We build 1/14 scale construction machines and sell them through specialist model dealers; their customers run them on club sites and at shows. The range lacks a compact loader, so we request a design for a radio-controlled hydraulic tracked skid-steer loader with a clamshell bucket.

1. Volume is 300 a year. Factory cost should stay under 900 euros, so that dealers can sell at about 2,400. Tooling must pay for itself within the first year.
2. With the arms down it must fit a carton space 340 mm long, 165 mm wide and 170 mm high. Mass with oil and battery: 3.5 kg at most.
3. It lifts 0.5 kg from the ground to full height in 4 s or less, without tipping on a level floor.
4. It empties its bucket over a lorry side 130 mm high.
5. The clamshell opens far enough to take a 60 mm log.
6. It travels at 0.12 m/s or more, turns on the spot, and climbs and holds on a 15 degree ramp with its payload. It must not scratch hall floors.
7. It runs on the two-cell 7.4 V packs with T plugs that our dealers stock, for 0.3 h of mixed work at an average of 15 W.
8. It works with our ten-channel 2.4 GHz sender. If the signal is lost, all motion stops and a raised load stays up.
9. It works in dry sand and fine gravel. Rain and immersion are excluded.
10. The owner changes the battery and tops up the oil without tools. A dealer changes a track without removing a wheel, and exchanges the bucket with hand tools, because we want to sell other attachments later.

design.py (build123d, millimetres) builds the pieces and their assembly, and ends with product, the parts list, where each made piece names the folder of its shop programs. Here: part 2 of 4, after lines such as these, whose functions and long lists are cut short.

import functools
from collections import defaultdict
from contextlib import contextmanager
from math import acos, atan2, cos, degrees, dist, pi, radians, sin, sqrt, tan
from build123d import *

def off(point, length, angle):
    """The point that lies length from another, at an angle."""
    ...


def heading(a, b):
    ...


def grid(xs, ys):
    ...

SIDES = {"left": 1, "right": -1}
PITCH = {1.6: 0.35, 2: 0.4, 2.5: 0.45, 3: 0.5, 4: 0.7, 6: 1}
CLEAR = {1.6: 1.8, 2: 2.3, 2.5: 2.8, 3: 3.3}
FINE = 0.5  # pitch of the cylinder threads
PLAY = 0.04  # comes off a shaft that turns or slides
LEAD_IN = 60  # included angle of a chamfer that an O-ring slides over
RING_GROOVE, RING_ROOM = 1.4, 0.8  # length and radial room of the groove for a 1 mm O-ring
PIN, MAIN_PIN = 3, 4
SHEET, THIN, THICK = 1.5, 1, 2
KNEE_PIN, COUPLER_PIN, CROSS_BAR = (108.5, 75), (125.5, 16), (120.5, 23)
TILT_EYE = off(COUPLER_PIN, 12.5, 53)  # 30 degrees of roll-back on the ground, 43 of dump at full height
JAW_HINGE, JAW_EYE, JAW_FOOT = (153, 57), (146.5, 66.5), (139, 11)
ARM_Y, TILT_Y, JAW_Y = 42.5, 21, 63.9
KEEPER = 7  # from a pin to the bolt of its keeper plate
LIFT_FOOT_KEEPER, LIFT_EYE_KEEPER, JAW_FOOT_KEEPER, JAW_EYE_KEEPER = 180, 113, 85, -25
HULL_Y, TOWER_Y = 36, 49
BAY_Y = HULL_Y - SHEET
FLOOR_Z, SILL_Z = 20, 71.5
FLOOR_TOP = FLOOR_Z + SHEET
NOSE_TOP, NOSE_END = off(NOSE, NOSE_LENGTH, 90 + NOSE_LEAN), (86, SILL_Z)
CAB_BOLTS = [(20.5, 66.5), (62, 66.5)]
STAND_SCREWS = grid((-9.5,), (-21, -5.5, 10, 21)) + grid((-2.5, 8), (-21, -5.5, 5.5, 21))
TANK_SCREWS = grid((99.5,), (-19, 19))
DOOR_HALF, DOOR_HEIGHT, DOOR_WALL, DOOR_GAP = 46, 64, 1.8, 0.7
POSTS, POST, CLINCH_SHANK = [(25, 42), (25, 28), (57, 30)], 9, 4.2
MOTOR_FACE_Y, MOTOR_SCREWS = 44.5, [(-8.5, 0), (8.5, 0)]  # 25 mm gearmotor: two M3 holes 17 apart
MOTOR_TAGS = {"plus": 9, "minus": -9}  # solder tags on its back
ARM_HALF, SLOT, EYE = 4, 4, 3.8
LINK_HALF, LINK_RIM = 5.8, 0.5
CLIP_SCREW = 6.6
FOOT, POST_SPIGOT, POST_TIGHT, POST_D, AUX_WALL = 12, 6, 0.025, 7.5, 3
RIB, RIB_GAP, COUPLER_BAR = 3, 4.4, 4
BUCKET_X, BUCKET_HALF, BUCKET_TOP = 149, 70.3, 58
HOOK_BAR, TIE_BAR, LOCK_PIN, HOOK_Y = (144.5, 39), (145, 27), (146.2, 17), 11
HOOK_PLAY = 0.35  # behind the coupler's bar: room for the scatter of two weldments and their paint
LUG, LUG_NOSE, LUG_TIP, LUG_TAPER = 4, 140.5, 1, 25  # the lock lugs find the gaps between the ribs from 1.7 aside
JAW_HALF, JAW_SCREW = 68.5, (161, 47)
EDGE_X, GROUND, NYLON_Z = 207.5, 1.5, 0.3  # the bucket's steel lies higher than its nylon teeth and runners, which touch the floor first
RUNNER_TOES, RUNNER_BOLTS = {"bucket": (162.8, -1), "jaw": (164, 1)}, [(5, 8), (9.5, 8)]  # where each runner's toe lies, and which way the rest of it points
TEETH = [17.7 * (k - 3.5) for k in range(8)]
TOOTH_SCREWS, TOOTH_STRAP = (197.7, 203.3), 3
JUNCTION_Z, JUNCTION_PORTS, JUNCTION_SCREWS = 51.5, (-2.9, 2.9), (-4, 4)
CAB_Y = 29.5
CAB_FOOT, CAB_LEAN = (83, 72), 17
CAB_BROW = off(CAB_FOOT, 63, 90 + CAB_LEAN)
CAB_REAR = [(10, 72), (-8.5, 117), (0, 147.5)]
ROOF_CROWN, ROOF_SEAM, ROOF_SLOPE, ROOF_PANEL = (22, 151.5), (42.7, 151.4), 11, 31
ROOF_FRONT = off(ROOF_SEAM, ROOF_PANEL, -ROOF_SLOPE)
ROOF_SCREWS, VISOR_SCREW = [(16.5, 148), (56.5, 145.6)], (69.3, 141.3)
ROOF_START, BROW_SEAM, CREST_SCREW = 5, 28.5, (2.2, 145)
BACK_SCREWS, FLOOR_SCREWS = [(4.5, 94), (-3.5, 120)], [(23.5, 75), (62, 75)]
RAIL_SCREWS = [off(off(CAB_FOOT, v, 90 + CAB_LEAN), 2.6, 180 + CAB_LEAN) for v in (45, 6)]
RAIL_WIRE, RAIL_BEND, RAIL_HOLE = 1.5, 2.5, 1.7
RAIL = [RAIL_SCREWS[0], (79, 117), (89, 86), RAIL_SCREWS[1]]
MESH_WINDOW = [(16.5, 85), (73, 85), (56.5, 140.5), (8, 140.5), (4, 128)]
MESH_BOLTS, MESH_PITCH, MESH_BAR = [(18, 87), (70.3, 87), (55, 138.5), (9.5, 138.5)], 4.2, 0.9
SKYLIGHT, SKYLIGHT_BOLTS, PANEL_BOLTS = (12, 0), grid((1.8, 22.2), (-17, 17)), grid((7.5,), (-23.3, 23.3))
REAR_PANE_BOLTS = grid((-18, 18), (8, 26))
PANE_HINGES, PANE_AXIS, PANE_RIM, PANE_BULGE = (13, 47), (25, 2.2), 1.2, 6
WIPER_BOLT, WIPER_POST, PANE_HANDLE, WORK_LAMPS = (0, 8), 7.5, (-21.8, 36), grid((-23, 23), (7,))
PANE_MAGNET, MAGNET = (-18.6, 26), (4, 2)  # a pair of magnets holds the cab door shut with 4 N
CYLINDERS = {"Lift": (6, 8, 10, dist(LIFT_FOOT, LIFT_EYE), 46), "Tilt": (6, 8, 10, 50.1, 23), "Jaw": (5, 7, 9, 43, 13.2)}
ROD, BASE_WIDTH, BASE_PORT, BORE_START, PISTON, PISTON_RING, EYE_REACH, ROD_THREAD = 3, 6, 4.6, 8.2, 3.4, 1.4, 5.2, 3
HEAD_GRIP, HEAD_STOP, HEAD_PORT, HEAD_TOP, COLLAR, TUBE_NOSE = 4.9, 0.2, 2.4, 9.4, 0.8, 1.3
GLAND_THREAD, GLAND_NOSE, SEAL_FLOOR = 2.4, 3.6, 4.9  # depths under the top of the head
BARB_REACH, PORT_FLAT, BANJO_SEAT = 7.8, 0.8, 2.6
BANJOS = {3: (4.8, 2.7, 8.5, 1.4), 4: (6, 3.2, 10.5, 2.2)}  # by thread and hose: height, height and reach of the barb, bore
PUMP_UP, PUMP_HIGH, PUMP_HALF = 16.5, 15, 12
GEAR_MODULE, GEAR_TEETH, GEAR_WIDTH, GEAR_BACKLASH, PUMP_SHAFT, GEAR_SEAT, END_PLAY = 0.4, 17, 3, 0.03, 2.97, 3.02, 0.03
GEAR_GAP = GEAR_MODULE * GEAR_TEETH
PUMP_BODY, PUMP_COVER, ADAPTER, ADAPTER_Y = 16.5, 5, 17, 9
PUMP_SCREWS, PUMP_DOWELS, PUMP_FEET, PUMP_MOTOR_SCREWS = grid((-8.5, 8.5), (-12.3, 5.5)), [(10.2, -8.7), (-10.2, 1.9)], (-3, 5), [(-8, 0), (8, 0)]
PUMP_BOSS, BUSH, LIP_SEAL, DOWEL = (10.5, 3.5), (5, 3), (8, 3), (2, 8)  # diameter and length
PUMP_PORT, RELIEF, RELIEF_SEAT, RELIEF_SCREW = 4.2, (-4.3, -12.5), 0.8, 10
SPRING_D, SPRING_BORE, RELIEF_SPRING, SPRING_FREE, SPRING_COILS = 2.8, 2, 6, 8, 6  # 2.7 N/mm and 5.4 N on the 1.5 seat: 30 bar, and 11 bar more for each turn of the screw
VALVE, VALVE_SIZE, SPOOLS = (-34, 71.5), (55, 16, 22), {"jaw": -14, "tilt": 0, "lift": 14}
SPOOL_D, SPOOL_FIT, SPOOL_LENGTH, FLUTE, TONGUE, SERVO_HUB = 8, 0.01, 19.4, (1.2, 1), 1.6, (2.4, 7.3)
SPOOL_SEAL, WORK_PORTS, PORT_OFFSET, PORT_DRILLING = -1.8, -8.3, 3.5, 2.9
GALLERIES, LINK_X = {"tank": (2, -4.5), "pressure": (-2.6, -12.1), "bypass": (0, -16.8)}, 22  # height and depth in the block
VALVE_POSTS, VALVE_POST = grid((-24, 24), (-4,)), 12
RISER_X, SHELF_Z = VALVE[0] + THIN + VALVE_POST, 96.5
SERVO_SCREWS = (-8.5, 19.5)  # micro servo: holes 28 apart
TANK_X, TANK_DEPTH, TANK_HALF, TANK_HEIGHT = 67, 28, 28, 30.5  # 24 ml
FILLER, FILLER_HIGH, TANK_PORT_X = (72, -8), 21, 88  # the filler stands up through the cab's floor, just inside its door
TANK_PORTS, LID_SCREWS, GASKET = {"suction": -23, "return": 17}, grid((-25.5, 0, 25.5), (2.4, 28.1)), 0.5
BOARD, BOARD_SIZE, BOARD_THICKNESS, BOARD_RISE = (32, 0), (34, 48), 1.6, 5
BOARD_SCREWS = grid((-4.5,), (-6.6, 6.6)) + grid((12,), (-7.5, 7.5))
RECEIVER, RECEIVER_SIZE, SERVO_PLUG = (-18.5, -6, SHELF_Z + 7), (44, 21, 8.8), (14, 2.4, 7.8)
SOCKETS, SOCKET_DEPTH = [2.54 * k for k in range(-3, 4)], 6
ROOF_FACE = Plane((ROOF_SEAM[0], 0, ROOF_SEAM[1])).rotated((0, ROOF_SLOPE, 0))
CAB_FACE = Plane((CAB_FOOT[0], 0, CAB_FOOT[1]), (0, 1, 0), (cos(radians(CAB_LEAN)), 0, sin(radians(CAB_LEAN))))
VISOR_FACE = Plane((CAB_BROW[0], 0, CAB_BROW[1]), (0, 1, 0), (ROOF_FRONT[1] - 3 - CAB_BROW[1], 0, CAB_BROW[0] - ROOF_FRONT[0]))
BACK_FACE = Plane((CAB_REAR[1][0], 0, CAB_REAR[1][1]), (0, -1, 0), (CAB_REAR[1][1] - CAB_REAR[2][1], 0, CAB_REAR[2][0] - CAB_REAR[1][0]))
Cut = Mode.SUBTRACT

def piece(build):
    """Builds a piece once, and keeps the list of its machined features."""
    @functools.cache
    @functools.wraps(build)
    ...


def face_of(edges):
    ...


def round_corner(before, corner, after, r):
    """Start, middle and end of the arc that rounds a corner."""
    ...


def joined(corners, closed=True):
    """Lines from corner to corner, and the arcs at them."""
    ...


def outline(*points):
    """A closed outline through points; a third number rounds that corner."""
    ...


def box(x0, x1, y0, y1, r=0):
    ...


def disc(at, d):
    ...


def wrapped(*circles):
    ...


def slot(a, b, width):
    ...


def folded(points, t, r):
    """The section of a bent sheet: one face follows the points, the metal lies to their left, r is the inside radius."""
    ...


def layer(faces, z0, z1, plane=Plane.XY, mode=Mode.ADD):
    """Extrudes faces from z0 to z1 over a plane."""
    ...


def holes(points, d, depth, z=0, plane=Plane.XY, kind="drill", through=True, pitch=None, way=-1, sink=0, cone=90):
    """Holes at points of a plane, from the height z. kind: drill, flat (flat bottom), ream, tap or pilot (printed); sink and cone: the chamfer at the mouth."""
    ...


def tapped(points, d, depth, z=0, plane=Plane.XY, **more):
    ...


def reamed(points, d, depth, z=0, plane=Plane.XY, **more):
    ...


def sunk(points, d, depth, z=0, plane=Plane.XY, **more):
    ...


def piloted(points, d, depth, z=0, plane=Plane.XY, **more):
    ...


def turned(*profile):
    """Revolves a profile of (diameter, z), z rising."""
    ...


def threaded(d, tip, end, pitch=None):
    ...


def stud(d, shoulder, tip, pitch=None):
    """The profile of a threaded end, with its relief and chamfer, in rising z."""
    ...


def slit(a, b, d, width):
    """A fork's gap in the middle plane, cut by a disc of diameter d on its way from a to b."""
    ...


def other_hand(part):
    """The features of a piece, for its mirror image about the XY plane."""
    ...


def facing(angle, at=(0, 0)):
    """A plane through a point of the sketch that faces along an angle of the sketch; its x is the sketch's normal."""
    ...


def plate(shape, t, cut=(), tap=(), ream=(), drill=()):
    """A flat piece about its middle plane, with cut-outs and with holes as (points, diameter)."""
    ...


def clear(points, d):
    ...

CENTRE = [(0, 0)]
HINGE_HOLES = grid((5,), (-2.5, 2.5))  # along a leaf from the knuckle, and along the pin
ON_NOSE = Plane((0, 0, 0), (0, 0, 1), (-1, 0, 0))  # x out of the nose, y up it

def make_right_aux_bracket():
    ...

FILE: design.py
@piece
def make_left_aux_bracket():
    with BuildPart() as part:
        add(mirror(other_hand(make_right_aux_bracket()), Plane.XY, mode=Mode.PRIVATE))
    return part.part


BULKHEAD, BULKHEAD_STUD = 6, AUX_WALL + 0.4


@piece
def make_bulkhead():  # it passes through its bracket, so that the nipple and the banjo each seal on one of its own ends
    with BuildPart() as part:
        turned(*stud(6, 0, -BULKHEAD_STUD, FINE), (7.5, 0), (7.5, BULKHEAD - 0.3), (6.9, BULKHEAD))
        tapped(CENTRE, 3, BULKHEAD + BULKHEAD_STUD, BULKHEAD)
        layer([box(-5, 5, s * 3, s * 5) for s in (-1, 1)], BULKHEAD - 3, BULKHEAD, mode=Cut)
    return part.part


@piece
def make_hose_clip():
    with BuildPart() as part:
        layer(outline((0, -5.9), (4.4, -5.9, 1), (4.4, 8.4, 1), (0, 8.4), (0, 4.7), (3.2, 4.7), (3.2, -4.7), (0, -4.7)), -2.5, 2.5, ON_NOSE)
        sunk([(0, CLIP_SCREW)], 3.2, 3, 4.4)
        holes([(0, CLIP_SCREW)], CLEAR[1.6], 1.4, 1.4)
    return part.part


@piece
def make_headed_pin(d, length):
    with BuildPart() as part:
        turned((d - 0.6, -length), (d - PLAY, -length + 0.3), (d - PLAY, 0), (5.5, 0), (5.5, 0.9), (4.9, 1.2))
    return part.part


def make_link_pin():
    return make_headed_pin(PIN, 2 * ARM_HALF)


def make_heel_pin():
    return make_headed_pin(MAIN_PIN, 2 * LINK_HALF + 0.8)


def make_tower_pin():
    return make_headed_pin(MAIN_PIN, TOWER_Y + SHEET + 0.8 - BAY_Y)


@piece
def make_keeper_pin(length):
    with BuildPart() as part:
        turned((PIN - 0.6, -length), (PIN - PLAY, -length + 0.3), (PIN - PLAY, THIN))
    return part.part


def make_lift_foot_pin():
    return make_keeper_pin(TOWER_Y + SHEET - BAY_Y)


def make_lift_eye_pin():
    return make_keeper_pin(2 * ARM_HALF)


def make_jaw_foot_pin():
    return make_keeper_pin(13.6)


def make_jaw_eye_pin():
    return make_keeper_pin(2 * HORN_HALF + SHEET)


@piece
def make_keeper():
    return plate(wrapped((0, 0, 3), (KEEPER, 0, 1.9)), THIN, cut=clear([(KEEPER, 0)], 1.6), ream=[(CENTRE, PIN)])


@piece
def make_screw_pin(d, length, thread, head, high):
    """A slotted pivot pin whose threaded end draws its shoulder tight."""
    with BuildPart() as part:
        turned(*stud(2.5, -length, -length - thread), (d - PLAY, -length), (d - PLAY, 0), (head, 0), (head, high - 0.3), (head - 0.6, high))
        layer(box(-head, head, -0.55, 0.55), high - 0.7, high, mode=Cut)
    return part.part


def make_coupler_pin():  # its full shank bears in the outer rib
    return make_screw_pin(PIN, ARM_Y + ARM_HALF - 1.9 - RIB_IN - RIB, 3, 4.5, 1.8)


def make_tilt_eye_pin():
    return make_screw_pin(PIN, RIB + RIB_GAP + 0.1, 3, 4.5, 1.5)


def make_lock_pin():
    return make_screw_pin(PIN, RIB + RIB_GAP + 0.1, 3, 4.5, 3)


def make_jaw_hinge_pin():
    return make_screw_pin(MAIN_PIN, THICK + 0.4, 5.5, 6, 1.5)


SPACER = ARM_Y - BASE_WIDTH / 2 - HULL_Y - 0.2


@piece
def make_eye_spacer():  # centres a cylinder's foot on its pin
    with BuildPart() as part:
        turned((6, 0), (6, SPACER))
        holes(CENTRE, 3.2, SPACER, SPACER)
    return part.part


# ---------------------------------------------------------------- Coupler, bucket and jaw

def rib_shape():
    return outline((125.5, 11.9), (140, 6, 3), (BUCKET_X, 6), (BUCKET_X, 43), (141.3, 43, 2.5), (141.3, 31, 3), (131.2, 29.6, 3), (128.3, 23, 3), (127, 18)) + disc(COUPLER_PIN, 8.4)


@piece
def make_outer_rib():
    return plate(rib_shape(), RIB, ream=[([COUPLER_PIN, TILT_EYE, LOCK_PIN], PIN)], drill=[([HOOK_BAR, TIE_BAR], 4.1)])


@piece
def make_inner_rib():
    return plate(rib_shape(), RIB, tap=[([COUPLER_PIN, TILT_EYE, LOCK_PIN], 2.5)], drill=[([HOOK_BAR, TIE_BAR], 4.1)])


RIB_IN, RIB_OUT = TILT_Y - RIB_GAP / 2 - RIB, TILT_Y + RIB_GAP / 2 + RIB


@piece
def make_coupler_bar():
    with BuildPart() as part:
        layer(disc((0, 0), COUPLER_BAR), -RIB_OUT, RIB_OUT)
    return part.part


@piece
def make_coupler_plate():
    return plate(box(0, 13, -RIB_IN, RIB_IN), SHEET, cut=[slot((x, -8), (x, 8), 2) for x in (4.3, 8.7)])


@piece
def make_bucket_back():
    with BuildPart() as part:
        layer(folded([(BUCKET_X, BUCKET_TOP), (BUCKET_X, 6.5), (162, GROUND)], SHEET, 2), -BUCKET_HALF, BUCKET_HALF, Plane.XZ)
        shoulders = [outline((s * 39, 60), (s * 47, 49, 4), (s * 72, 49), (s * 72, 60)) for s in (-1, 1)]
        vents = [slot((s * y, 48.5), (s * y, 54.5), 1.8) for s in (-1, 1) for y in (15, 19, 23, 27, 31, 35)]
        layer(shoulders + vents + clear([(y, JUNCTION_Z) for y in JUNCTION_SCREWS], 1.6), BUCKET_X - 1, BUCKET_X + 2, Plane.YZ, Cut)
    return part.part


@piece
def make_bucket_cheek():
    shape = outline((133, 8, 5), (BUCKET_X, 5.5), (162.5, GROUND), (160, 9), (157.5, 61.5, 4), (BUCKET_X, 61.5, 4), (134.5, 42, 4))  # its heel is cut back to clear the treads at full dump
    key_hole = disc(LOCK_PIN, 5)  # a screwdriver reaches the lock pin through it
    return plate(shape, THICK, cut=[key_hole], tap=[([off(JAW_FOOT, KEEPER, JAW_FOOT_KEEPER), *runner_bolts("bucket")], 1.6)], ream=[([JAW_HINGE], MAIN_PIN), ([JAW_FOOT], PIN)])


@piece
def make_cylinder_lug():
    x, z = JAW_FOOT
    return plate(outline((BUCKET_X, z + 3.5), (x - 3.5, z + 3.5, 3.4), (x - 3.5, z - 3.5, 3.4), (BUCKET_X, z - 3.5)), THICK, ream=[([JAW_FOOT], PIN)])


@piece
def make_lock_lug():  # its hole has room for the scatter of two weldments and their paint
    z, rise = LOCK_PIN[1], 5 * tan(radians(LUG_TAPER))
    with BuildPart() as part:
        layer(outline((BUCKET_X, z + 3.2), (LUG_NOSE, z + 3.2, 1.5), (LUG_NOSE, z - 3.2, 1.5), (BUCKET_X, z - 3.2)), -LUG / 2, LUG / 2)
        layer([outline((LUG_NOSE, s * LUG_TIP / 2), (LUG_NOSE + 5, s * (LUG_TIP / 2 + rise)), (LUG_NOSE, s * (LUG_TIP / 2 + rise))) for s in (-1, 1)], -z - 4, -z + 4, Plane.XZ, Cut)
        holes([LOCK_PIN], PIN + 0.5, LUG, LUG / 2)
    return part.part


@piece
def make_bucket_hook():
    x, z = HOOK_BAR
    rear = x - COUPLER_BAR / 2 - HOOK_PLAY
    return plate(outline((BUCKET_X, z - 6), (BUCKET_X, z + 5), (x - 4.6, z + 5, 3.5), (x - 4.6, z - 2, 0.8), (rear, z - 2, 0.8), (rear, z + 2, 2), (x + 2.1, z + 2, 2), (x + 2.1, z - 4)), THICK)


@piece
def make_jaw_side():
    shape = outline((151, 9), (163.5, GROUND + 2.7), (163.5, GROUND), (208, GROUND), (208, 6), (203, 11), (168.5, 35, 8), (164.5, 52, 3), (155, 67, 4), (147, 70), (143.5, 64.5), (151, 53)) + disc(JAW_EYE, 7.4) + disc(JAW_HINGE, 7)
    return plate(shape, SHEET, cut=clear([JAW_HINGE], 2.5) + clear([JAW_SCREW], 2), tap=[(runner_bolts("jaw"), 1.6)], ream=[([JAW_EYE], PIN)])


@piece
def make_jaw_floor():
    return plate(box(163.5, EDGE_X, -JAW_HALF, JAW_HALF), SHEET, tap=[(grid(TOOTH_SCREWS, TEETH), 1.6)])


@piece
def make_side_cutter():
    return plate(outline((197, GROUND), (213, GROUND), (213, 3), (206, 11, 1), (199, 12, 1)), THICK)


HORN_HALF = JAW_HALF - JAW_Y


@piece
def make_jaw_horn():
    bolt, way = off(JAW_EYE, KEEPER, JAW_EYE_KEEPER), heading(JAW_HINGE, JAW_EYE)
    mouth = off(JAW_EYE, 8.5, way)
    with BuildPart() as part:
        layer(wrapped((*JAW_EYE, 3.5), (*JAW_HINGE, 3.3), (*JAW_SCREW, 2.6), (*bolt, 2.6)), -HORN_HALF, HORN_HALF)
        slit(off(mouth, 25, way + 90), off(mouth, 25, way - 90), 32, SLOT)
        reamed([JAW_EYE], PIN, 2 * HORN_HALF, HORN_HALF)
        for point, d in ((JAW_HINGE, 2.5), (JAW_SCREW, 2), (bolt, 1.6)):
            tapped([point], d, 2 * HORN_HALF, HORN_HALF)
    return part.part


@piece
def make_tooth():
    seat = GROUND + SHEET
    with BuildPart() as part:
        layer(outline((193.5, seat), (EDGE_X + 1.2, seat, 1.1), (EDGE_X + 1.2, NYLON_Z), (224.5, NYLON_Z), (224.5, NYLON_Z + 1.2), (210, seat + TOOTH_STRAP, 10), (193.5, seat + TOOTH_STRAP, 0.8)), -2.6, 2.6)
        sunk([(0, x) for x in TOOTH_SCREWS], 3.2, TOOTH_STRAP - SHEET, seat + TOOTH_STRAP, facing(90))
        holes([(0, x) for x in TOOTH_SCREWS], CLEAR[1.6], TOOTH_STRAP, seat + TOOTH_STRAP, facing(90))
    return part.part


def runner_bolts(body):
    x, way = RUNNER_TOES[body]
    return [(x + way * u, NYLON_Z + v) for u, v in RUNNER_BOLTS]


@piece
def make_runner():  # it slopes up from its toe, so that the bucket's runners clear the treads at full dump
    return plate(outline((0, 0, 0.6), (2, 0), (11, 3.8), (11, 11, 1), (0, 11, 1)), THICK, cut=clear(RUNNER_BOLTS, 1.6))


@piece
def make_junction_block():
    with BuildPart() as part:
        layer(box(-6.5, 6.5, -5.8, 5.8), 0, 7.5)
        for v in JUNCTION_PORTS:
            tapped([(v, 4)], 3, 13, 6.5, Plane.YZ)
            tapped([(0, v)], 3, 2.3, 7.5, through=False)
        tapped([(y, 0) for y in JUNCTION_SCREWS], 1.6, 2.1, way=1, through=False)
    return part.part


# ---------------------------------------------------------------- Cylinders

def tube_end(kind):
    return BORE_START + PISTON + CYLINDERS[kind][4] - HEAD_STOP


def rod_length(kind):
    return CYLINDERS[kind][3] - EYE_REACH - BORE_START - PISTON


PORT_SIDE = Plane((0, 0, 0), (0, 0, 1), (-1, 0, 0))  # x along a cylinder, facing its ports


@piece
def make_barrel(kind):
    """The head seats on the collar, over an O-ring behind the thread."""
    (bore, tube, head, *_), end = CYLINDERS[kind], tube_end(kind)
    passage = max(2, round(end / 12 + 0.05, 1))  # from the bore to the base port
    root, seat = tube - 0.7, end - HEAD_GRIP
    with BuildPart() as part:
        threaded(tube, end - TUBE_NOSE, seat + RING_GROOVE, FINE)
        turned((tube - 2.4, -3.5), (tube, -2.3), (tube, seat - COLLAR), (head, seat - COLLAR), (head, seat), (root, seat), (root, seat + RING_GROOVE), (tube, seat + RING_GROOVE),
               (tube, end - TUBE_NOSE - 0.35), (root, end - TUBE_NOSE), (root, end))
        reamed(CENTRE, bore, end - BORE_START, end, through=False, sink=bore + 0.6, cone=LEAD_IN)
        holes(CENTRE, passage, round(end - BASE_PORT - 0.45 * passage, 1), end, through=False)
        layer([box(-5, 5, s * BASE_WIDTH / 2, s * 5) for s in (-1, 1)], -4, 4.5, mode=Cut)
        layer(box(-5, -tube / 2 + PORT_FLAT, -5, 5), -4, BASE_PORT + BANJO_SEAT, mode=Cut)
        reamed(CENTRE, MAIN_PIN if kind == "Tilt" else PIN, BASE_WIDTH, BASE_WIDTH / 2, Plane.XZ)
        tapped([(BASE_PORT, 0)], 3, 2.8, tube / 2 - PORT_FLAT, PORT_SIDE, through=False)
    return part.part


def make_lift_barrel():
    return make_barrel("Lift")


def make_tilt_barrel():
    return make_barrel("Tilt")


def make_jaw_barrel():
    return make_barrel("Jaw")


@piece
def make_cylinder_head(kind):
    _, tube, head, *_ = CYLINDERS[kind]
    run_out = 1.6 * FINE
    with BuildPart() as part:
        turned((head, -HEAD_GRIP), (head, HEAD_TOP - 0.4), (head - 0.8, HEAD_TOP))
        holes(CENTRE, 3.2, HEAD_TOP + HEAD_GRIP, HEAD_TOP)
        sunk(CENTRE, 3.7, HEAD_GRIP + HEAD_PORT + 1.5, -HEAD_GRIP, way=1)
        sunk(CENTRE, tube - FINE, HEAD_GRIP + HEAD_STOP, -HEAD_GRIP, way=1)
        tapped(CENTRE, tube, HEAD_GRIP + HEAD_STOP - run_out, -HEAD_GRIP, way=1, pitch=FINE)
        sunk(CENTRE, tube + 0.9, RING_GROOVE, -HEAD_GRIP, way=1, sink=tube + 1.2, cone=LEAD_IN)
        sunk(CENTRE, 6 - FINE, GLAND_THREAD + run_out, HEAD_TOP)
        tapped(CENTRE, 6, GLAND_THREAD, HEAD_TOP, pitch=FINE)
        sunk(CENTRE, ROD + 2 * RING_ROOM, SEAL_FLOOR - GLAND_THREAD - run_out, HEAD_TOP - GLAND_THREAD - run_out, sink=5.05, cone=LEAD_IN)  # the rod seal passes clear through the thread to its seat
        layer(box(-6, -head / 2 + PORT_FLAT, -5, 5), HEAD_PORT - BANJO_SEAT, HEAD_TOP, mode=Cut)
        tapped([(HEAD_PORT, 0)], 3, head / 2 - 1.8, head / 2 - PORT_FLAT, PORT_SIDE)
    return part.part


def make_large_cylinder_head():
    return make_cylinder_head("Lift")


def make_small_cylinder_head():
    return make_cylinder_head("Jaw")


@piece
def make_gland():
    with BuildPart() as part:
        turned((4.55, -GLAND_NOSE), (4.55, -GLAND_THREAD), *stud(6, 0, -GLAND_THREAD, FINE), (6.8, 0), (6.8, 0.8))
        reamed(CENTRE, ROD, GLAND_NOSE + 0.8, 0.8)
        layer(box(-4, 4, -0.55, 0.55), 0.35, 0.8, mode=Cut)  # for a peg spanner
    return part.part


@piece
def make_piston(bore):
    d, low, high = bore - 0.06, PISTON_RING - RING_GROOVE / 2, PISTON_RING + RING_GROOVE / 2
    with BuildPart() as part:
        turned((d - 0.5, 0), (d, 0.25), (d, low), (bore - 1.65, low), (bore - 1.65, high), (d, high), (d, PISTON - 0.25), (d - 0.5, PISTON))
        tapped(CENTRE, 2, PISTON, PISTON)
    return part.part


def make_large_piston():
    return make_piston(6)


def make_small_piston():
    return make_piston(5)


@piece
def make_rod(kind):
    end = rod_length(kind)
    with BuildPart() as part:
        turned(*stud(2, 0, -ROD_THREAD), (ROD - PLAY, 0), (ROD - PLAY, end - 0.4), (ROD - 0.5, end), *stud(2, end, end + ROD_THREAD))
    return part.part


def make_lift_rod():
    return make_rod("Lift")


def make_tilt_rod():
    return make_rod("Tilt")


def make_jaw_rod():
    return make_rod("Jaw")


@piece
def make_rod_eye():
    with BuildPart() as part:
        layer(outline((-3.1, 3.1, 3.1), (-3.1, -1.5, 3), (-2, -EYE_REACH), (2, -EYE_REACH), (3.1, -1.5, 3), (3.1, 3.1, 3.1)), -EYE / 2, EYE / 2)
        reamed(CENTRE, PIN, EYE, EYE / 2)
        tapped(CENTRE, 2, EYE_REACH - 1, EYE_REACH, facing(-90))
    return part.part


# ---------------------------------------------------------------- Pump, valve and tank

PUMP_SHAFTS, PUMP_MIDDLE = [(0, 0), (0, -GEAR_GAP)], -GEAR_GAP / 2


def pump_shape():
    return box(-PUMP_HALF, PUMP_HALF, -PUMP_HIGH, 9, 1)

@piece
def make_pump_body():
    pocket, back, outside = GEAR_WIDTH + END_PLAY, -PUMP_BODY - PUMP_BOSS[1], -PUMP_HALF
    with BuildPart() as part:
        layer(pump_shape(), -PUMP_BODY, 0)
        layer(disc((0, 0), PUMP_BOSS[0] - PLAY), back, -PUMP_BODY)  # holds the shaft seal, and is the adapter's pilot
        layer([disc(p, GEAR_GAP + 2 * GEAR_MODULE + 0.05) for p in PUMP_SHAFTS], -pocket, 0, mode=Cut)
        layer([disc((x, PUMP_MIDDLE), 3.4) for x in (-3, 3)], -pocket, 0, mode=Cut)  # inlet and outlet windows
        reamed(PUMP_SHAFTS, BUSH[0], BUSH[1] + 0.5, -pocket, through=False)
        holes(CENTRE, 3.3, -back)
        holes([(x, PUMP_MIDDLE) for x in (-3.2, 3.2)], 2.5, 0.5 - RELIEF[1], through=False)
        holes(PUMP_SCREWS, CLEAR[2], PUMP_BODY)
        reamed(PUMP_DOWELS, DOWEL[0], DOWEL[1] / 2 + 0.5, through=False)
        reamed(CENTRE, LIP_SEAL[0], LIP_SEAL[1] + 0.5, back, way=1, through=False, sink=LIP_SEAL[0] + 0.6)
        holes([(-2.3, -2.45)], 1.2, 5, back + LIP_SEAL[1] + 0.5, way=1, through=False)  # drains the seal to the inlet
        for way, port, depth in ((-1, 3, 3), (1, 4, 4.1)):  # outlet and inlet
            tapped([(PUMP_MIDDLE, -PUMP_PORT)], port, depth, way * outside, Plane.YZ, way=way, through=False)
            holes([(PUMP_MIDDLE, -PUMP_PORT)], 2, PUMP_HALF - 3.5, way * outside, Plane.YZ, way=way, through=False)
        sunk([RELIEF], 4 - PITCH[4], PUMP_HALF + RELIEF_SEAT, outside, Plane.YZ, way=1)  # the relief opens only while a cylinder is stalled: otherwise the valve's bypass unloads the pump
        tapped([RELIEF], 4, 6.5, outside, Plane.YZ, way=1)
        holes([RELIEF], 1.5, 2.4, RELIEF_SEAT, Plane.YZ, way=1, through=False)
    return part.part


@piece
def make_pump_cover():
    with BuildPart() as part:
        layer(pump_shape(), -PUMP_COVER, 0)
        layer(disc((0, PUMP_MIDDLE), 20) - disc((0, PUMP_MIDDLE), 15.8), -1.15, 0, mode=Cut)
        reamed(PUMP_SHAFTS, BUSH[0], BUSH[1] + 0.5, through=False)
        reamed([(-x, y) for x, y in PUMP_DOWELS], DOWEL[0] + 0.02, PUMP_COVER, sink=DOWEL[0] + 0.5)
        sunk(PUMP_SCREWS, 4.1, 2, -PUMP_COVER, way=1)
        holes(PUMP_SCREWS, CLEAR[2], PUMP_COVER)
    return part.part


COUPLING, COUPLING_SCREWS = (4.4, 14), (6.1, 12.3)


@piece
def make_pump_adapter():
    with BuildPart() as part:
        layer(pump_shape(), 0, ADAPTER)
        holes(CENTRE, 9, ADAPTER, ADAPTER)
        reamed(CENTRE, PUMP_BOSS[0], PUMP_BOSS[1] + 0.6, way=1, through=False, sink=PUMP_BOSS[0] + 0.5)
        sunk(PUMP_MOTOR_SCREWS, 4.2, ADAPTER - 3, way=1)
        holes(PUMP_MOTOR_SCREWS, CLEAR[2], ADAPTER, ADAPTER)
        tapped(PUMP_SCREWS, 2, 6.2, way=1, through=False)
        tapped([(x, ADAPTER / 2) for x in PUMP_FEET], 2.5, 4.5, PUMP_HIGH, Plane.XZ, through=False)
        holes([(0, COUPLING_SCREWS[0])], 3, 6, -9, Plane.XZ, way=1)
    return part.part


@piece
def make_pump_gear():
    pitch, tip, root = GEAR_GAP / 2, GEAR_GAP / 2 + GEAR_MODULE, GEAR_GAP / 2 - 1.25 * GEAR_MODULE
    base = pitch * cos(radians(20))
    involute = lambda r: tan(acos(base / r)) - acos(base / r)
    half = lambda r: degrees((pi * GEAR_MODULE / 2 - GEAR_BACKLASH) / GEAR_GAP + involute(pitch) - involute(r))
    corners = []
    for k in range(GEAR_TEETH):
        a = 360 * k / GEAR_TEETH
        flank = lambda s: [Vector(off((0, 0), r, a + s * half(r))) for r in (base, (base + tip) / 2, tip)]
        corners += [[Vector(off((0, 0), root, a - half(base)))], flank(-1), flank(1)[::-1], [Vector(off((0, 0), root, a + half(base)))]]
    with BuildPart() as part:
        layer(face_of(joined(corners)), 0, GEAR_WIDTH)
        reamed(CENTRE, 3, GEAR_WIDTH, GEAR_WIDTH, sink=3.6)
    return part.part


@piece
def make_pump_shaft(length):
    with BuildPart() as part:
        turned((2.5, -length), (PUMP_SHAFT, -length + 0.25), (PUMP_SHAFT, 0.1), (GEAR_SEAT, 0.1), (GEAR_SEAT, GEAR_WIDTH - 0.1), (PUMP_SHAFT, GEAR_WIDTH - 0.1),
               (PUMP_SHAFT, GEAR_WIDTH + BUSH[1] - 0.05), (2.5, GEAR_WIDTH + BUSH[1] + 0.2))
    return part.part


def make_pump_drive_shaft():
    return make_pump_shaft(21.2)


def make_pump_idler_shaft():
    return make_pump_shaft(BUSH[1] + 0.2)


@piece
def make_relief_spring():
    with BuildPart() as part:
        layer(disc((0, 0), SPRING_D) - disc((0, 0), SPRING_BORE), 0, RELIEF_SPRING)
    return part.part


def work_ports():
    """For each hose to a cylinder: circuit, hand, end, the spool's place and the side of it. The left ones leave on top, the right ones opposite them below."""
    found = [(name, hand, end, x, way * s) for name, x in SPOOLS.items() for hand, s in SIDES.items() for end, way in (("base", -1), ("head", 1))]
    return [port for port in found if port[0] != "jaw" or port[4] < 0]


def gallery_links():
    """Drillings from the back join the bypass to the pressure gallery at one end, and to the tank gallery at the other."""
    return [((way * LINK_X, GALLERIES[name][0] / 2), GALLERIES[name][1]) for name, way in (("pressure", -1), ("tank", 1))]


@piece
def make_valve_block():
    """Three open-centre rotary valves in honed bores. The bypass runs through all three spools to the tank, until one of them is turned."""
    wide, high, deep = VALVE_SIZE
    with BuildPart() as part:
        layer(box(-wide / 2, wide / 2, -high / 2, high / 2, 1), -deep, 0)
        reamed(grid(SPOOLS.values(), (0,)), SPOOL_D, SPOOL_LENGTH + 0.7, through=False, sink=SPOOL_D + 0.6, cone=LEAD_IN)
        tapped(VALVE_POSTS, 3, 3.8, through=False)
        for way in (-1, 1):
            tapped(GALLERIES.values(), 3, 3, -way * wide / 2, Plane.YZ, way=way, through=False)
            holes(GALLERIES.values(), 2.4, wide / 2 - 1.2, -way * wide / 2, Plane.YZ, way=way)
        for mouth, end in gallery_links():
            tapped([mouth], 3, 3, -deep, way=1, through=False)
            holes([mouth], 2.4, deep + end, -deep, way=1, through=False)
        for _, hand, _, x, way in work_ports():
            s, mouth = SIDES[hand], [(x + way * PORT_OFFSET, WORK_PORTS)]
            sunk(mouth, 3 - PITCH[3], 3.8, -s * high / 2, Plane.XZ, way=s)
            tapped(mouth, 3, 2.8, -s * high / 2, Plane.XZ, way=s)
            holes([(x + way * PORT_DRILLING, WORK_PORTS)], FLUTE[0], 2.7, s * (3.8 - high / 2), Plane.XZ, way=s)
    return part.part


@piece
def make_spool():
    """Two opposite flutes lead from the pressure ring to the ports, two from the tank ring, so the oil presses it to neither side.

    The bypass is shut at 26 degrees either way, just before a pressure flute opens; in the middle 1.4 mm of land or more closes each port.
    """
    d, end, (wide, deep) = SPOOL_D - SPOOL_FIT, SERVO_HUB[0] + 1.4, FLUTE
    tank, pressure, bypass = (z for _, z in GALLERIES.values())
    ring = lambda z, root, long: [(d, z - long / 2), (root, z - long / 2), (root, z + long / 2), (d, z + long / 2)]
    with BuildPart() as part:
        turned((d - 0.6, -SPOOL_LENGTH), (d, 0.3 - SPOOL_LENGTH), *ring(pressure, 5.9, 2), *ring(tank, 4, 2), *ring(SPOOL_SEAL, 6.3, RING_GROOVE), (d, -0.05), (ROD, -0.05), (ROD, end - 0.3), (ROD - 0.6, end))
        for start, stop, angles in ((pressure, WORK_PORTS + 0.2, (90, 270)), (tank, WORK_PORTS - 0.2, (0, 180))):
            for angle in angles:
                layer([slot((start, 0), (stop, 0), wide)], SPOOL_D / 2 - deep, SPOOL_D, facing(angle), Cut)
        holes([(bypass, 0)], wide, SPOOL_D, SPOOL_D / 2, facing(0))
        holes([(0, 1.8)], 1.3, SPOOL_LENGTH + tank - 0.3, -SPOOL_LENGTH, way=1, through=False)  # vents the blind end to the tank ring
        layer([box(-2, 2, s * (TONGUE - PLAY) / 2, s * 2) for s in (-1, 1)], SERVO_HUB[0] - 0.1, end, mode=Cut)
    return part.part


@piece
def make_spool_keeper():  # only tank pressure pushes the spools against it
    wide, high, _ = VALVE_SIZE
    return plate(box(-wide / 2, wide / 2, -high / 2, high / 2, 1), THIN, cut=[disc((x, 0), ROD + 0.6) for x in SPOOLS.values()] + clear(VALVE_POSTS, 3))


@piece
def make_servo_hub():  # its slot turns the spool and leaves it free in its bore
    low, high = SERVO_HUB
    with BuildPart() as part:
        turned((7, low), (7, high))
        reamed(CENTRE, 4.75, 3.4, high, through=False, sink=5.2)  # pressed on the servo's 4.8 mm spline
        layer(box(-4, 4, -TONGUE / 2, TONGUE / 2), low, low + 1.7, mode=Cut)
    return part.part


@piece
def make_valve_stand():
    z = VALVE[1]
    with BuildPart() as part:
        layer(folded([(-6, SHELF_Z), (RISER_X, SHELF_Z), (RISER_X, FLOOR_TOP), (12, FLOOR_TOP)], SHEET, SHEET), -27.5, 27.5, Plane.XZ)
        windows = [box(x - 6.2, x + 6.2, z - 6.2, z + 17.2) for x in SPOOLS.values()] + [box(-22, 22, 30, 56, 4)]
        layer(windows + clear([(y, z + v) for y, v in VALVE_POSTS], 3), RISER_X - 1, RISER_X + 2, Plane.YZ, Cut)
        tapped([(y, z + v) for y in SPOOLS.values() for v in SERVO_SCREWS], 2, SHEET, RISER_X, Plane.YZ, way=1)
        tapped(STAND_SCREWS, 2.5, SHEET, FLOOR_TOP, way=1)
    return part.part


def tank_room():
    return outline((-25, 4.5, 3.1), (23.5, 4.5, 3.1), (23.5, 26, 3.1), (-19.5, 26, 3.1), (-19.5, 11, 1), (-25, 11, 3.1))


@piece
def make_tank():
    top = Plane((0, TANK_HEIGHT, 0), (1, 0, 0), (0, 1, 0))
    with BuildPart() as part:
        layer(box(-TANK_HALF, TANK_HALF, 0, TANK_HEIGHT, 1.5), 0, TANK_DEPTH)
        layer(box(-TANK_HALF, TANK_HALF, 0, 7, 1.5), TANK_DEPTH, TANK_DEPTH + 7.5)
        layer(tank_room(), 0, TANK_DEPTH - 2, mode=Cut)
        tapped(LID_SCREWS, 2, 4, way=1, through=False)
        tapped([(y, x - TANK_X) for x, y in TANK_SCREWS], 2.5, 4.3, 0, Plane.XZ, through=False)
        tapped([(FILLER[1], TANK_X - FILLER[0])], 6, 4.5, 0, top, pitch=FINE)
        tapped([(TANK_PORTS["return"], TANK_X - TANK_PORT_X)], 3, 4.5, 0, top)
        tapped([(TANK_PORTS["suction"], TANK_X - TANK_PORT_X)], 4, 4.1, 0, top, through=False)
        holes([(TANK_PORTS["suction"], TANK_X - TANK_PORT_X)], 2.5, 22, 0, top)
    return part.part


@piece
def make_filler_plug():  # turned by its hexagon with two fingers; the fine hole vents the tank
    grip = FILLER_HIGH - 6
    with BuildPart() as part:
        turned(*stud(6, 0, -4, FINE), (8.5, 0), (8.5, grip), (9.2, grip), (9.2, FILLER_HIGH))
        layer(disc((0, 0), 12) - hexagon(8), grip, FILLER_HIGH, mode=Cut)
        holes(CENTRE, 3, FILLER_HIGH + 1, -4, way=1, through=False)
        holes(CENTRE, 0.6, 3, FILLER_HIGH)
    return part.part


@piece
def make_tank_lid():
    return plate(box(-TANK_HALF, TANK_HALF, 0, TANK_HEIGHT, 1.5), THICK, drill=[(LID_SCREWS, CLEAR[2])])


@piece
def make_tank_gasket():
    return plate(box(-TANK_HALF, TANK_HALF, 0, TANK_HEIGHT, 1.5), GASKET, cut=[tank_room(), *clear(LID_SCREWS, 2)])


def board_shape():
    return box(-BOARD_SIZE[0] / 2, BOARD_SIZE[0] / 2, -BOARD_SIZE[1] / 2, BOARD_SIZE[1] / 2)


@piece
def make_power_board():
    with BuildPart() as part:
        layer(board_shape() - [disc(p, 2.2) for p in BOARD_SCREWS], 0, BOARD_THICKNESS)
    return part.part


@piece
def make_board_tray():  # keeps the board's pins off the steel floor
    with BuildPart() as part:
        layer(board_shape(), 0, 1.2)
        layer([disc(p, 5) for p in BOARD_SCREWS], 0, BOARD_RISE)
        piloted(BOARD_SCREWS, 2, BOARD_RISE, BOARD_RISE)
    return part.part


# ---------------------------------------------------------------- Cab

def roof_band(top, bottom):
    """The roof's section between two depths under its skin."""
    line = lambda depth: ([Vector(x, z - depth) for x, z in (CAB_REAR[2], ROOF_CROWN, ROOF_SEAM)], [Vector(ROOF_FRONT[0], ROOF_FRONT[1] - depth)])
    (upper, upper_end), (lower, lower_end) = line(top), line(bottom)
    return face_of(joined([upper, upper_end, lower_end, lower[::-1]]))


def inset(points, by):
    """A convex anticlockwise outline moved inward."""
    moved = []
    for before, p, after in zip(points[-1:] + points[:-1], points, points[1:] + points[:1]):
        turn = (heading(p, after) - heading(before, p)) % 360
        moved.append(off(p, by / cos(radians(turn / 2)), heading(before, p) + turn / 2 + 90))
    return moved


@piece
def make_cab_side():
    rim = [[Vector(p)] for p in (CAB_REAR[1], CAB_REAR[0], CAB_FOOT, CAB_BROW, (ROOF_FRONT[0], ROOF_FRONT[1] - 3), ROOF_FRONT)] + [[Vector(p) for p in (ROOF_SEAM, ROOF_CROWN, CAB_REAR[2])]]
    window = (outline(*MESH_WINDOW) - [disc(p, 6) for p in MESH_BOLTS]).faces().sort_by(SortBy.AREA)[-1]
    return plate(face_of(joined(rim)), THICK, cut=[window], tap=[(MESH_BOLTS, 1.6)], drill=[(ROOF_SCREWS, CLEAR[2]), ([VISOR_SCREW, CREST_SCREW] + BACK_SCREWS + FLOOR_SCREWS + RAIL_SCREWS, CLEAR[1.6])])


@piece
def make_cab_mesh():
    window, (x0, z0), lean = outline(*MESH_WINDOW), MESH_WINDOW[0], tan(radians(16))
    gap, cells = MESH_PITCH - MESH_BAR, []
    for column, row in grid(range(13), range(13)):
        u, v = MESH_PITCH * column + 1.6 * (column > 5), MESH_PITCH * row + 0.5
        corners = [(x0 + u + du - (v + dv) * lean + 0.4, z0 + v + dv) for du, dv in ((0, 0), (gap, 0), (gap, gap), (0, gap))]
        middle = ((corners[0][0] + corners[2][0]) / 2, corners[0][1] + gap / 2)
        if window.is_inside(Vector(middle)) and min(dist(middle, p) for p in MESH_BOLTS) > 4.2:
            cells.append(outline(*corners))
    return plate(outline(*[(*p, 2) for p in inset(MESH_WINDOW, -0.8)]), 0.5, cut=cells + clear(MESH_BOLTS, 1.6))


def from_both_sides(points, d, y):
    for way in (-1, 1):
        piloted(points, d, 5, -way * y, Plane.XZ, way=way)


def skylight(grow=0, r=2):
    return box(SKYLIGHT[0] - 10.5 - grow, SKYLIGHT[0] + 10.5 + grow, -14.5 - grow, 14.5 + grow, r)


@piece
def make_roof():
    with BuildPart() as part:
        layer(roof_band(-0.9, 2), -CAB_Y, CAB_Y, Plane.XZ)
        layer([box(6, 40.5, y - 4, y + 4, 3) for y in (-19.5, 0, 19.5)], 140, 160, mode=Mode.INTERSECT)
        fillet([edge for face in part.faces() if face.normal_at().Z > 0.9 for edge in face.edges()], 1.8)
        layer(roof_band(0, 3), -CAB_Y, CAB_Y, Plane.XZ)
        for y in (-CAB_Y, CAB_Y - 6):
            layer(roof_band(1, 6) & box(2, 60, 130, 160), y, y + 6, Plane.XZ)
        layer(box(-5, ROOF_START + 0.1, 130, 160), -35, 35, Plane.XZ, Cut)
        layer(box(0, 35, -35, 35), -0.8, 1, ROOF_FACE, Cut)
        layer(skylight(), -5, 0, ROOF_FACE, Cut)
        layer(skylight(1.1), -1.6, 0, ROOF_FACE, Cut)
        piloted(SKYLIGHT_BOLTS, 1.6, 4, 0, ROOF_FACE)
        piloted(PANEL_BOLTS, 2, 7, 0, ROOF_FACE)
        from_both_sides(ROOF_SCREWS, 2, CAB_Y)
    return part.part


@piece
def make_roof_panel():
    with BuildPart() as part:
        layer(box(0.1, ROOF_PANEL, -CAB_Y + 0.1, CAB_Y - 0.1), -0.4, 0.4)
        layer([skylight(-1), *clear(SKYLIGHT_BOLTS, 1.6), *clear(PANEL_BOLTS, 2)], -1, 1, mode=Cut)
        layer(box(BROW_SEAM - 0.1, BROW_SEAM + 0.1, -CAB_Y, CAB_Y), 0.1, 1, mode=Cut)  # the seam of the brow is engraved
    return part.part


@piece
def make_skylight_grid():
    shape = box(0.6, 23.4, -17.6, 17.6, 1) + [disc(p, 3.6) for p in SKYLIGHT_BOLTS]
    cells = [box(x - 1.8, x + 1.8, y - 1.9, y + 1.9) for x, y in grid([SKYLIGHT[0] + 4.4 * k for k in range(-2, 3)], [4.7 * k for k in range(-3, 4)]) if min(dist((x, y), p) for p in SKYLIGHT_BOLTS) > 4]
    return plate(shape, 0.6, cut=cells + clear(SKYLIGHT_BOLTS, 1.6))


@piece
def make_skylight_pane():
    return plate(skylight(0.9), 0.8)


@piece
def make_cab_back():
    with BuildPart() as part:
        layer(folded(CAB_REAR[::-1], 2.4, 2), -CAB_Y, CAB_Y, Plane.XZ)
        for y in (-CAB_Y, CAB_Y - 5.5):
            layer(folded([(-3.4, 135), CAB_REAR[1], (5.9, 82)], 6.5, 2), y, y + 5.5, Plane.XZ)
        layer([roof_band(-2, 3), box(0, 20, 60, 72.3)], -40, 40, Plane.XZ, Cut)
        layer(outline(CAB_REAR[2], off(CAB_REAR[2], 5.5, heading(CAB_REAR[2], CAB_REAR[1])), (ROOF_START - 0.1, 142.2), (ROOF_START - 0.1, 148.7)), -CAB_Y, CAB_Y, Plane.XZ)
        layer(box(-15.5, 15.5, 7, 25, 3), -3, 1, BACK_FACE, Cut)
        layer([disc(p, 4.2) for p in REAR_PANE_BOLTS], -3.6, -1, BACK_FACE)
        piloted(REAR_PANE_BOLTS, 1.6, 3.6, 0, BACK_FACE)
        from_both_sides(BACK_SCREWS + [CREST_SCREW], 1.6, CAB_Y)
    return part.part


@piece
def make_rear_pane():
    return plate(box(-20.5, 20.5, 5.5, 28.5, 2), 0.8, cut=clear(REAR_PANE_BOLTS, 1.6))


def pane_shape(less=0):
    return outline(*[(*p, 6 - less / 2) for p in inset([(-24, 3), (24, 3), (24, 54), (16, 62), (-16, 62), (-24, 54)], less)])


def lens_shape(at, less=0):
    return box(at[0] - 4.2 + less, at[0] + 4.2 - less, at[1] - 4.2 + less, at[1] + 4.2 - less, 1.5)


@piece
def make_cab_front():
    back = lambda p: off(p, 5.5, 180 + CAB_LEAN)
    with BuildPart() as part:
        layer(outline(CAB_FOOT, CAB_BROW, (ROOF_FRONT[0], ROOF_FRONT[1] - 3), off((ROOF_FRONT[0], ROOF_FRONT[1] - 3), 11, 180 - ROOF_SLOPE), back(CAB_BROW), back(CAB_FOOT)), -CAB_Y, CAB_Y, Plane.XZ)
        layer(outline(CAB_FOOT, (NOSE_END[0] - 0.2, CAB_FOOT[1]), off(CAB_FOOT, 2.6, 90 + CAB_LEAN)), -CAB_Y, CAB_Y, Plane.XZ)
        layer(pane_shape(2), -8, 1, CAB_FACE, Cut)
        layer(slot(PANE_MAGNET, off(PANE_MAGNET, 5, 180), 6.4), -3.5, 0, CAB_FACE)
        sunk([PANE_MAGNET], MAGNET[0] + 0.15, MAGNET[1], 0, CAB_FACE)
        layer([box(PANE_AXIS[0] + 0.3, CAB_Y, h - 3, h + 3) for h in PANE_HINGES], 0, PANE_RIM, CAB_FACE)
        layer([lens_shape(p) for p in WORK_LAMPS], -1, 1, VISOR_FACE, Cut)
        holes(WORK_LAMPS, 3.1, 6, 0, VISOR_FACE)
        holes(WORK_LAMPS, 4.2, 12, -5.2, VISOR_FACE)
        layer([slot(p, off(p, 3, 180), 2.6) for p in SKYLIGHT_BOLTS if p[0] > SKYLIGHT[0]], -5.2, 0, ROOF_FACE, Cut)  # room for the tips of the skylight's front screws
        from_both_sides(RAIL_SCREWS, 1.6, CAB_Y)
        for way in (-1, 1):
            piloted([VISOR_SCREW], 1.6, 3.6, -way * CAB_Y, Plane.XZ, way=way)
    return part.part


@piece
def make_work_lens():
    with BuildPart() as part:
        layer(lens_shape((0, 0), 0.15), 0, 1.6)
        fillet(part.edges().group_by(Axis.Z)[-1], 0.5)
    return part.part


@piece
def make_door_pane():
    with BuildPart() as part:
        layer(pane_shape(), 0, PANE_RIM)
        loft([Plane.XY.offset(z) * pane_shape(less) for z, less in ((PANE_RIM, 3.4), (PANE_BULGE, 6))])
        loft([Plane.XY.offset(z) * pane_shape(less) for z, less in ((0, 4), (PANE_BULGE - 1.3, 6.6))], mode=Cut)
        layer(disc(WIPER_BOLT, 4.4), PANE_RIM, WIPER_POST)
        layer(disc(PANE_MAGNET, 6.4), 0, 3.2)
        sunk([PANE_MAGNET], MAGNET[0] + 0.15, MAGNET[1], way=1)
        piloted([WIPER_BOLT], 1.6, 5, WIPER_POST)
    return part.part


@piece
def make_door_handle():
    with BuildPart() as part:
        layer(outline((0, -1.2), (2, -1.2), (2, -5.5, 0.5), (3.4, -5.5, 0.5), (3.4, 1.8, 0.8), (0, 1.8)), -1, 1, ON_NOSE)
    return part.part


@piece
def make_wiper():
    end = off(WIPER_BOLT, 30, 61)
    shape = wrapped((*WIPER_BOLT, 2.2), (*end, 1.2)) + slot((end[0], end[1] - 13), (end[0], end[1] + 15), 1.3)
    return plate(shape, 0.6, cut=[slot(off(WIPER_BOLT, 4, 61), off(WIPER_BOLT, 21, 61), 1.1), *clear([WIPER_BOLT], 1.6)])


RAIL_FLAT, RAIL_END = 5.5, 2


def rail_path():
    """The wire's corners, from end to end."""
    return [off(RAIL[0], RAIL_END, heading(RAIL[1], RAIL[0])), *RAIL[1:-1], off(RAIL[-1], RAIL_END, heading(RAIL[-2], RAIL[-1]))]


@piece
def make_grab_rail():
    ends, d = rail_path(), RAIL_WIRE
    pairs = ((ends[0], heading(ends[0], ends[1])), (ends[-1], heading(ends[-1], ends[-2])))
    spots = [Vector(p) for p in (off(*pairs[0][:1], RAIL_FLAT + 1.2 * d, pairs[0][1]), *ends[1:-1], off(*pairs[1][:1], RAIL_FLAT + 1.2 * d, pairs[1][1]))]
    path = Wire(joined([spots[:1], *[round_corner(*spots[k - 1:k + 2], RAIL_BEND) for k in range(1, len(spots) - 1)], spots[-1:]], closed=False))
    with BuildPart() as part:
        sweep(facing(pairs[0][1], tuple(spots[0])[:2]) * disc((0, 0), d), path)
        for end, angle in pairs:
            flat, plane = box(-0.2 * d, 0.2 * d, -0.98 * d, 0.98 * d), facing(angle, end)
            layer(flat, 0, RAIL_FLAT, plane)
            loft([plane.offset(RAIL_FLAT) * flat, plane.offset(RAIL_FLAT + 1.2 * d + 0.05) * box(-0.33 * d, 0.33 * d, -0.33 * d, 0.33 * d)])
        holes(RAIL_SCREWS, RAIL_HOLE, 2, 1)
    return part.part


@piece
def make_seat():
    """The cab's floor with its seat and consoles; it carries the cab in the hull."""
    with BuildPart() as part:
        layer(box(15, 67, -BAY_Y + 0.1, BAY_Y - 0.1, 2), 63.5, SILL_Z)
        layer(box(15, 67, -CAB_Y, CAB_Y), SILL_Z, 79)
        layer(box(13, 70, -23.5, 23.5), 65.3, 80, mode=Cut)
        layer(box(67, 77, -23.5, 23.5), 63.5, 65.3)
        layer(slot(off(FILLER, 3.5, 180), off(FILLER, 5, 0), 10.5), 63, 66, mode=Cut)
        layer(outline((17, 65), (47, 65), (50, 85, 4), (22, 83, 3), (13.5, 121, 3), (7.5, 120, 3)), -15, 15, Plane.XZ)
        layer(outline((20, 63), (44.5, 63), (47, 82, 2), (19, 80, 1)), -13, 13, Plane.XZ, Cut)
        for s in (-1, 1):
            layer(outline((18, 78), (54, 78), (54, 90, 3), (18, 92, 3)), s * 24.5 - 2.5, s * 24.5 + 2.5, Plane.XZ)
            layer(disc((50, s * 24.5), 3), 88, 100)
        from_both_sides(FLOOR_SCREWS, 1.6, CAB_Y)
        from_both_sides(CAB_BOLTS, 2, BAY_Y - 0.1)
    return part.part


# ---------------------------------------------------------------- Bought parts

def hexagon(flats):
    return outline(*[off((0, 0), flats / sqrt(3), 60 * k) for k in range(6)])


def block(x0, x1, y0, y1, high, r=0):
    with BuildPart() as part:
        layer(box(x0, x1, y0, y1, r), 0, high)
    return part.part


@piece
def make_hex_bolt(d, length):
    flats, high = {1.6: (2.5, 1.2), 2: (3, 1.5), 3: (4.5, 1.9)}[d]
    with BuildPart() as part:
        layer(hexagon(flats), 0, high)
        layer(disc((0, 0), d), -length, 0)
    return part.part


@piece
def make_cap_screw(d, length):
    head, key = {1.6: (3, 1.5), 2: (3.8, 1.5), 2.5: (4.5, 2), 3: (5.5, 2.5)}[d]
    with BuildPart() as part:
        turned((d, -length), (d, 0), (head, 0), (head, 0.9 * d), (head - 0.2 * d, d))
        layer(hexagon(key), 0.45 * d, d, mode=Cut)
    return part.part


@piece
def make_button_screw(length):
    with BuildPart() as part:
        turned((2.5, -length), (2.5, 0), (4.7, 0), (4.7, 0.35), (3.8, 1), (2.2, 1.35))
        layer(hexagon(1.5), 0.4, 2, mode=Cut)
    return part.part


@piece
def make_countersunk_screw(length):
    with BuildPart() as part:
        turned((3, -length), (3, -1.86), (6.72, 0))
        layer(hexagon(2), -1.3, 0, mode=Cut)
    return part.part


@piece
def make_set_screw(d, length):
    with BuildPart() as part:
        turned((0.75 * d, -length), (d, -length + 0.12 * d), (d, 0))
        layer(hexagon(0.45 * d), -0.4 * length, 0, mode=Cut)
    return part.part


@piece
def make_ring(inner, outer, high):
    with BuildPart() as part:
        layer(disc((0, 0), outer) - disc((0, 0), inner) if inner else disc((0, 0), outer), 0, high)
    return part.part


@piece
def make_nut(d, flats, high):
    with BuildPart() as part:
        layer(hexagon(flats) - disc((0, 0), d), 0, high)
    return part.part


@piece
def make_clinch_nut():
    with BuildPart() as part:
        turned((CLINCH_SHANK, -0.9), (CLINCH_SHANK, 0), (6.3, 0), (6.3, 1.5))
        layer(disc((0, 0), 3), -1, 2, mode=Cut)
    return part.part


@piece
def make_dome_nut():
    with BuildPart() as part:
        turned((6.6, 0), (6.6, 4.8), (6, 6.2), (4.6, 7.2), (2.4, 7.85), (0.4, 8))
        layer(hexagon(7), 0, 3.2)
        layer(disc((0, 0), 4), 0, 4.8, mode=Cut)
    return part.part


@piece
def make_o_ring(bore, cord):
    with BuildPart() as part:
        Torus((bore + cord) / 2, cord / 2)
    return part.part


@piece
def make_standoff(length, screw_end):
    with BuildPart() as part:
        layer(hexagon(5.5), 0, length)
        layer(disc((0, 0), 3), -screw_end, 0)
        layer(disc((0, 0), 3), length - 6, length, mode=Cut)
    return part.part


@piece
def make_banjo(d):
    (high, barb, reach, bore), half = BANJOS[d], 0.6 * d + 0.7
    with BuildPart() as part:
        layer(disc((0, 0), 2 * half - 0.2), 0, high)
        layer(box(-half, half, -half, half, 1.4), PORT_FLAT + 0.05, high)
        layer(disc((0, barb), d + 0.7), d / 2, reach, Plane.YZ)
        layer(disc((0, barb), bore), 0, reach, Plane.YZ, Cut)
        layer(disc((0, 0), d + 0.1), 0, high, mode=Cut)
        layer(disc((0, 0), d + 1), 1.3, high - 1.3, mode=Cut)
    return part.part


@piece
def make_banjo_bolt(d):
    high, *_, bore = BANJOS[d]
    with BuildPart() as part:
        layer(hexagon(d + 1.5), 0, 1.6)
        layer(disc((0, 0), d), 1 - d - high, 0)
        layer(disc((0, 0), bore), 1 - d - high, -1.5, mode=Cut)
        layer(disc((0, -high / 2), bore - 0.2), -d, d, Plane.YZ, Cut)
    return part.part


@piece
def make_hose_nipple():
    with BuildPart() as part:
        layer(hexagon(4.5), 0, 1.8)
        layer(disc((0, 0), 3.8), 1.8, BARB_REACH)
        layer(disc((0, 0), 3), -3.8, 0)
        layer(disc((0, 0), 1.4), -4, BARB_REACH, mode=Cut)
    return part.part


@piece
def make_blanking_plug():
    with BuildPart() as part:
        turned((3, -2.5), (3, 0), (4.4, 0), (4.4, 1.5))
        layer(hexagon(2), 0, 1.5, mode=Cut)
    return part.part


@piece
def make_gearmotor():
    with BuildPart() as part:
        turned((24.4, -41), (24.4, -21), (25, -21), (25, 0), (7, 0), (7, 2.5))
        layer([box(x - 1, x + 1, -0.3, 0.3) for x in MOTOR_TAGS.values()], -42.5, -41)
        layer([disc(p, 3) for p in MOTOR_SCREWS], -4, 0, mode=Cut)
        layer(disc((0, 0), 4.05), -3, 3, mode=Cut)
    return part.part


@piece
def make_gearmotor_shaft():
    with BuildPart() as part:
        layer(disc((0, 0), 4), -2.9, 20)
        layer(box(-3, 3, 1.5, 3), 12, 20, mode=Cut)
    return part.part


@piece
def make_pump_stator():
    with BuildPart() as part:
        turned((24, 0), (27.8, 3), (27.8, 5), (22, 5), (22, 19))
        layer([disc(p, 2) for p in PUMP_MOTOR_SCREWS], 0, 4, mode=Cut)
        layer(disc((0, 0), 3.05), 0, 19, mode=Cut)
    return part.part


@piece
def make_pump_rotor():
    with BuildPart() as part:
        turned((27.8, 5.4), (27.8, 20), (22, 23.5))
        layer(disc((0, 0), 22.6), 5, 19.3, mode=Cut)
        layer(disc((0, 0), 3), -6.3, 20)
    return part.part


@piece
def make_pump_coupling():
    with BuildPart() as part:
        layer(disc((0, 0), 8) - disc((0, 0), 3), *COUPLING)
        layer([disc((0, z), 2) for z in COUPLING_SCREWS], -4, 0, Plane.XZ, Cut)
    return part.part


@piece
def make_lip_seal():
    d, high = LIP_SEAL
    with BuildPart() as part:
        revolve(Plane.XZ * outline((1.7, 0), (d / 2, 0), (d / 2, high), (d / 2 - 0.8, high), (d / 2 - 0.8, 0.9), (2.3, 0.9), (2.3, high - 0.5), (1.8, high - 0.5), (1.4, high - 1)), Axis.Z)
    return part.part


@piece
def make_servo():
    with BuildPart() as part:
        layer(box(-6, 6, -5.9, 16.9, 0.8), -18.5, 4)
        layer(box(-6, 6, -10.6, 21.6, 0.8), -2.5, 0)
        layer(disc((0, 0), 11.4) + disc((0, 6), 5), 4, 6.8)
        layer([disc((0, v), 2.2) for v in SERVO_SCREWS], -2.5, 0, mode=Cut)
        layer(disc((0, 0), 4.85), 4, 7, mode=Cut)
    return part.part

@piece
def make_hinge_leaf(moving, length, wide, screwed):
    """Half of a miniature butt hinge: the pin along z, the leaf toward +x and 0.8 off the pin's centre if screwed, else 0.5."""
    knuckles = [(-wide / 6, wide / 6)] if moving else [(-wide / 2, -wide / 6 - 0.05), (wide / 6 + 0.05, wide / 2)]
    way, (near, far) = -1 if moving else 1, (0.8, 1.3) if screwed else (0.5, 1)
    with BuildPart() as part:
        layer(box(1.35 if screwed else 1.05, length, way * near, way * far), -wide / 2, wide / 2)
        for z0, z1 in knuckles:
            layer(disc((0, 0), 2 * far - 0.1) + box(0, 1.5, way * near, way * far), z0, z1)
        if moving:
            layer(disc((0, 0), 1.05), -wide, wide, mode=Cut)
        else:
            layer(disc((0, 0), 1), -wide / 2, wide / 2)
        if screwed:
            layer(clear(HINGE_HOLES, 1.6), -2, 2, Plane.XZ, Cut)
    return part.part


@piece
def make_door_catch():
    with BuildPart() as part:
        layer(box(-2.5, 2.5, -5, 5, 0.5), 0, 12 - DOOR_WALL)
        layer([disc((0, v), 1.6) for v in (-2.5, 2.5)], 7, 11, mode=Cut)
    return part.part


@piece
def make_led():
    with BuildPart() as part:
        turned((3.8, 0), (3.8, 1), (3, 1), (3, 3.66), (2.2, 4.7), (0.3, 5.16))
        layer([box(x - 0.25, x + 0.25, -0.25, 0.25) for x in (-1.25, 1.25)], -4, 0)
    return part.part


@piece
def make_ball(d):
    with BuildPart() as part:
        Sphere(d / 2)
    return part.part


@piece
def make_unit(long, wide, high):
    """A cased or shrink-wrapped electronic unit."""
    return block(-long / 2, long / 2, -wide / 2, wide / 2, high, 1.5)


def socket_pins():
    return [(y, RECEIVER_SIZE[2] / 2 + 2.54 * k) for y in SOCKETS for k in (-1, 0, 1)]


@piece
def make_receiver():
    """Its three-pin sockets lie side by side in one end."""
    long, wide, high = RECEIVER_SIZE
    with BuildPart() as part:
        layer(box(-long / 2, long / 2, -wide / 2, wide / 2, 1), 0, high)
        layer(box(SOCKETS[0] - 1.3, SOCKETS[-1] + 1.3, 0.4, high - 0.4), long / 2 - SOCKET_DEPTH, long / 2, Plane.YZ, Cut)
        layer([disc(p, 0.8) for p in socket_pins()], long / 2 - SOCKET_DEPTH, long / 2 - 0.5, Plane.YZ)
    return part.part


@piece
def make_servo_plug():
    long, wide, high = SERVO_PLUG
    with BuildPart() as part:
        layer(box(-wide / 2, wide / 2, -high / 2, high / 2), 0, long)
        layer([disc((0, 2.54 * k), 0.8) for k in (-1, 0, 1)], 0, SOCKET_DEPTH, mode=Cut)
    return part.part


@piece
def make_pull_tab():
    with BuildPart() as part:
        layer(folded([(0, 8), (0, 0), (10, 0)], 0.3, 0.5), -7, 7)
    return part.part
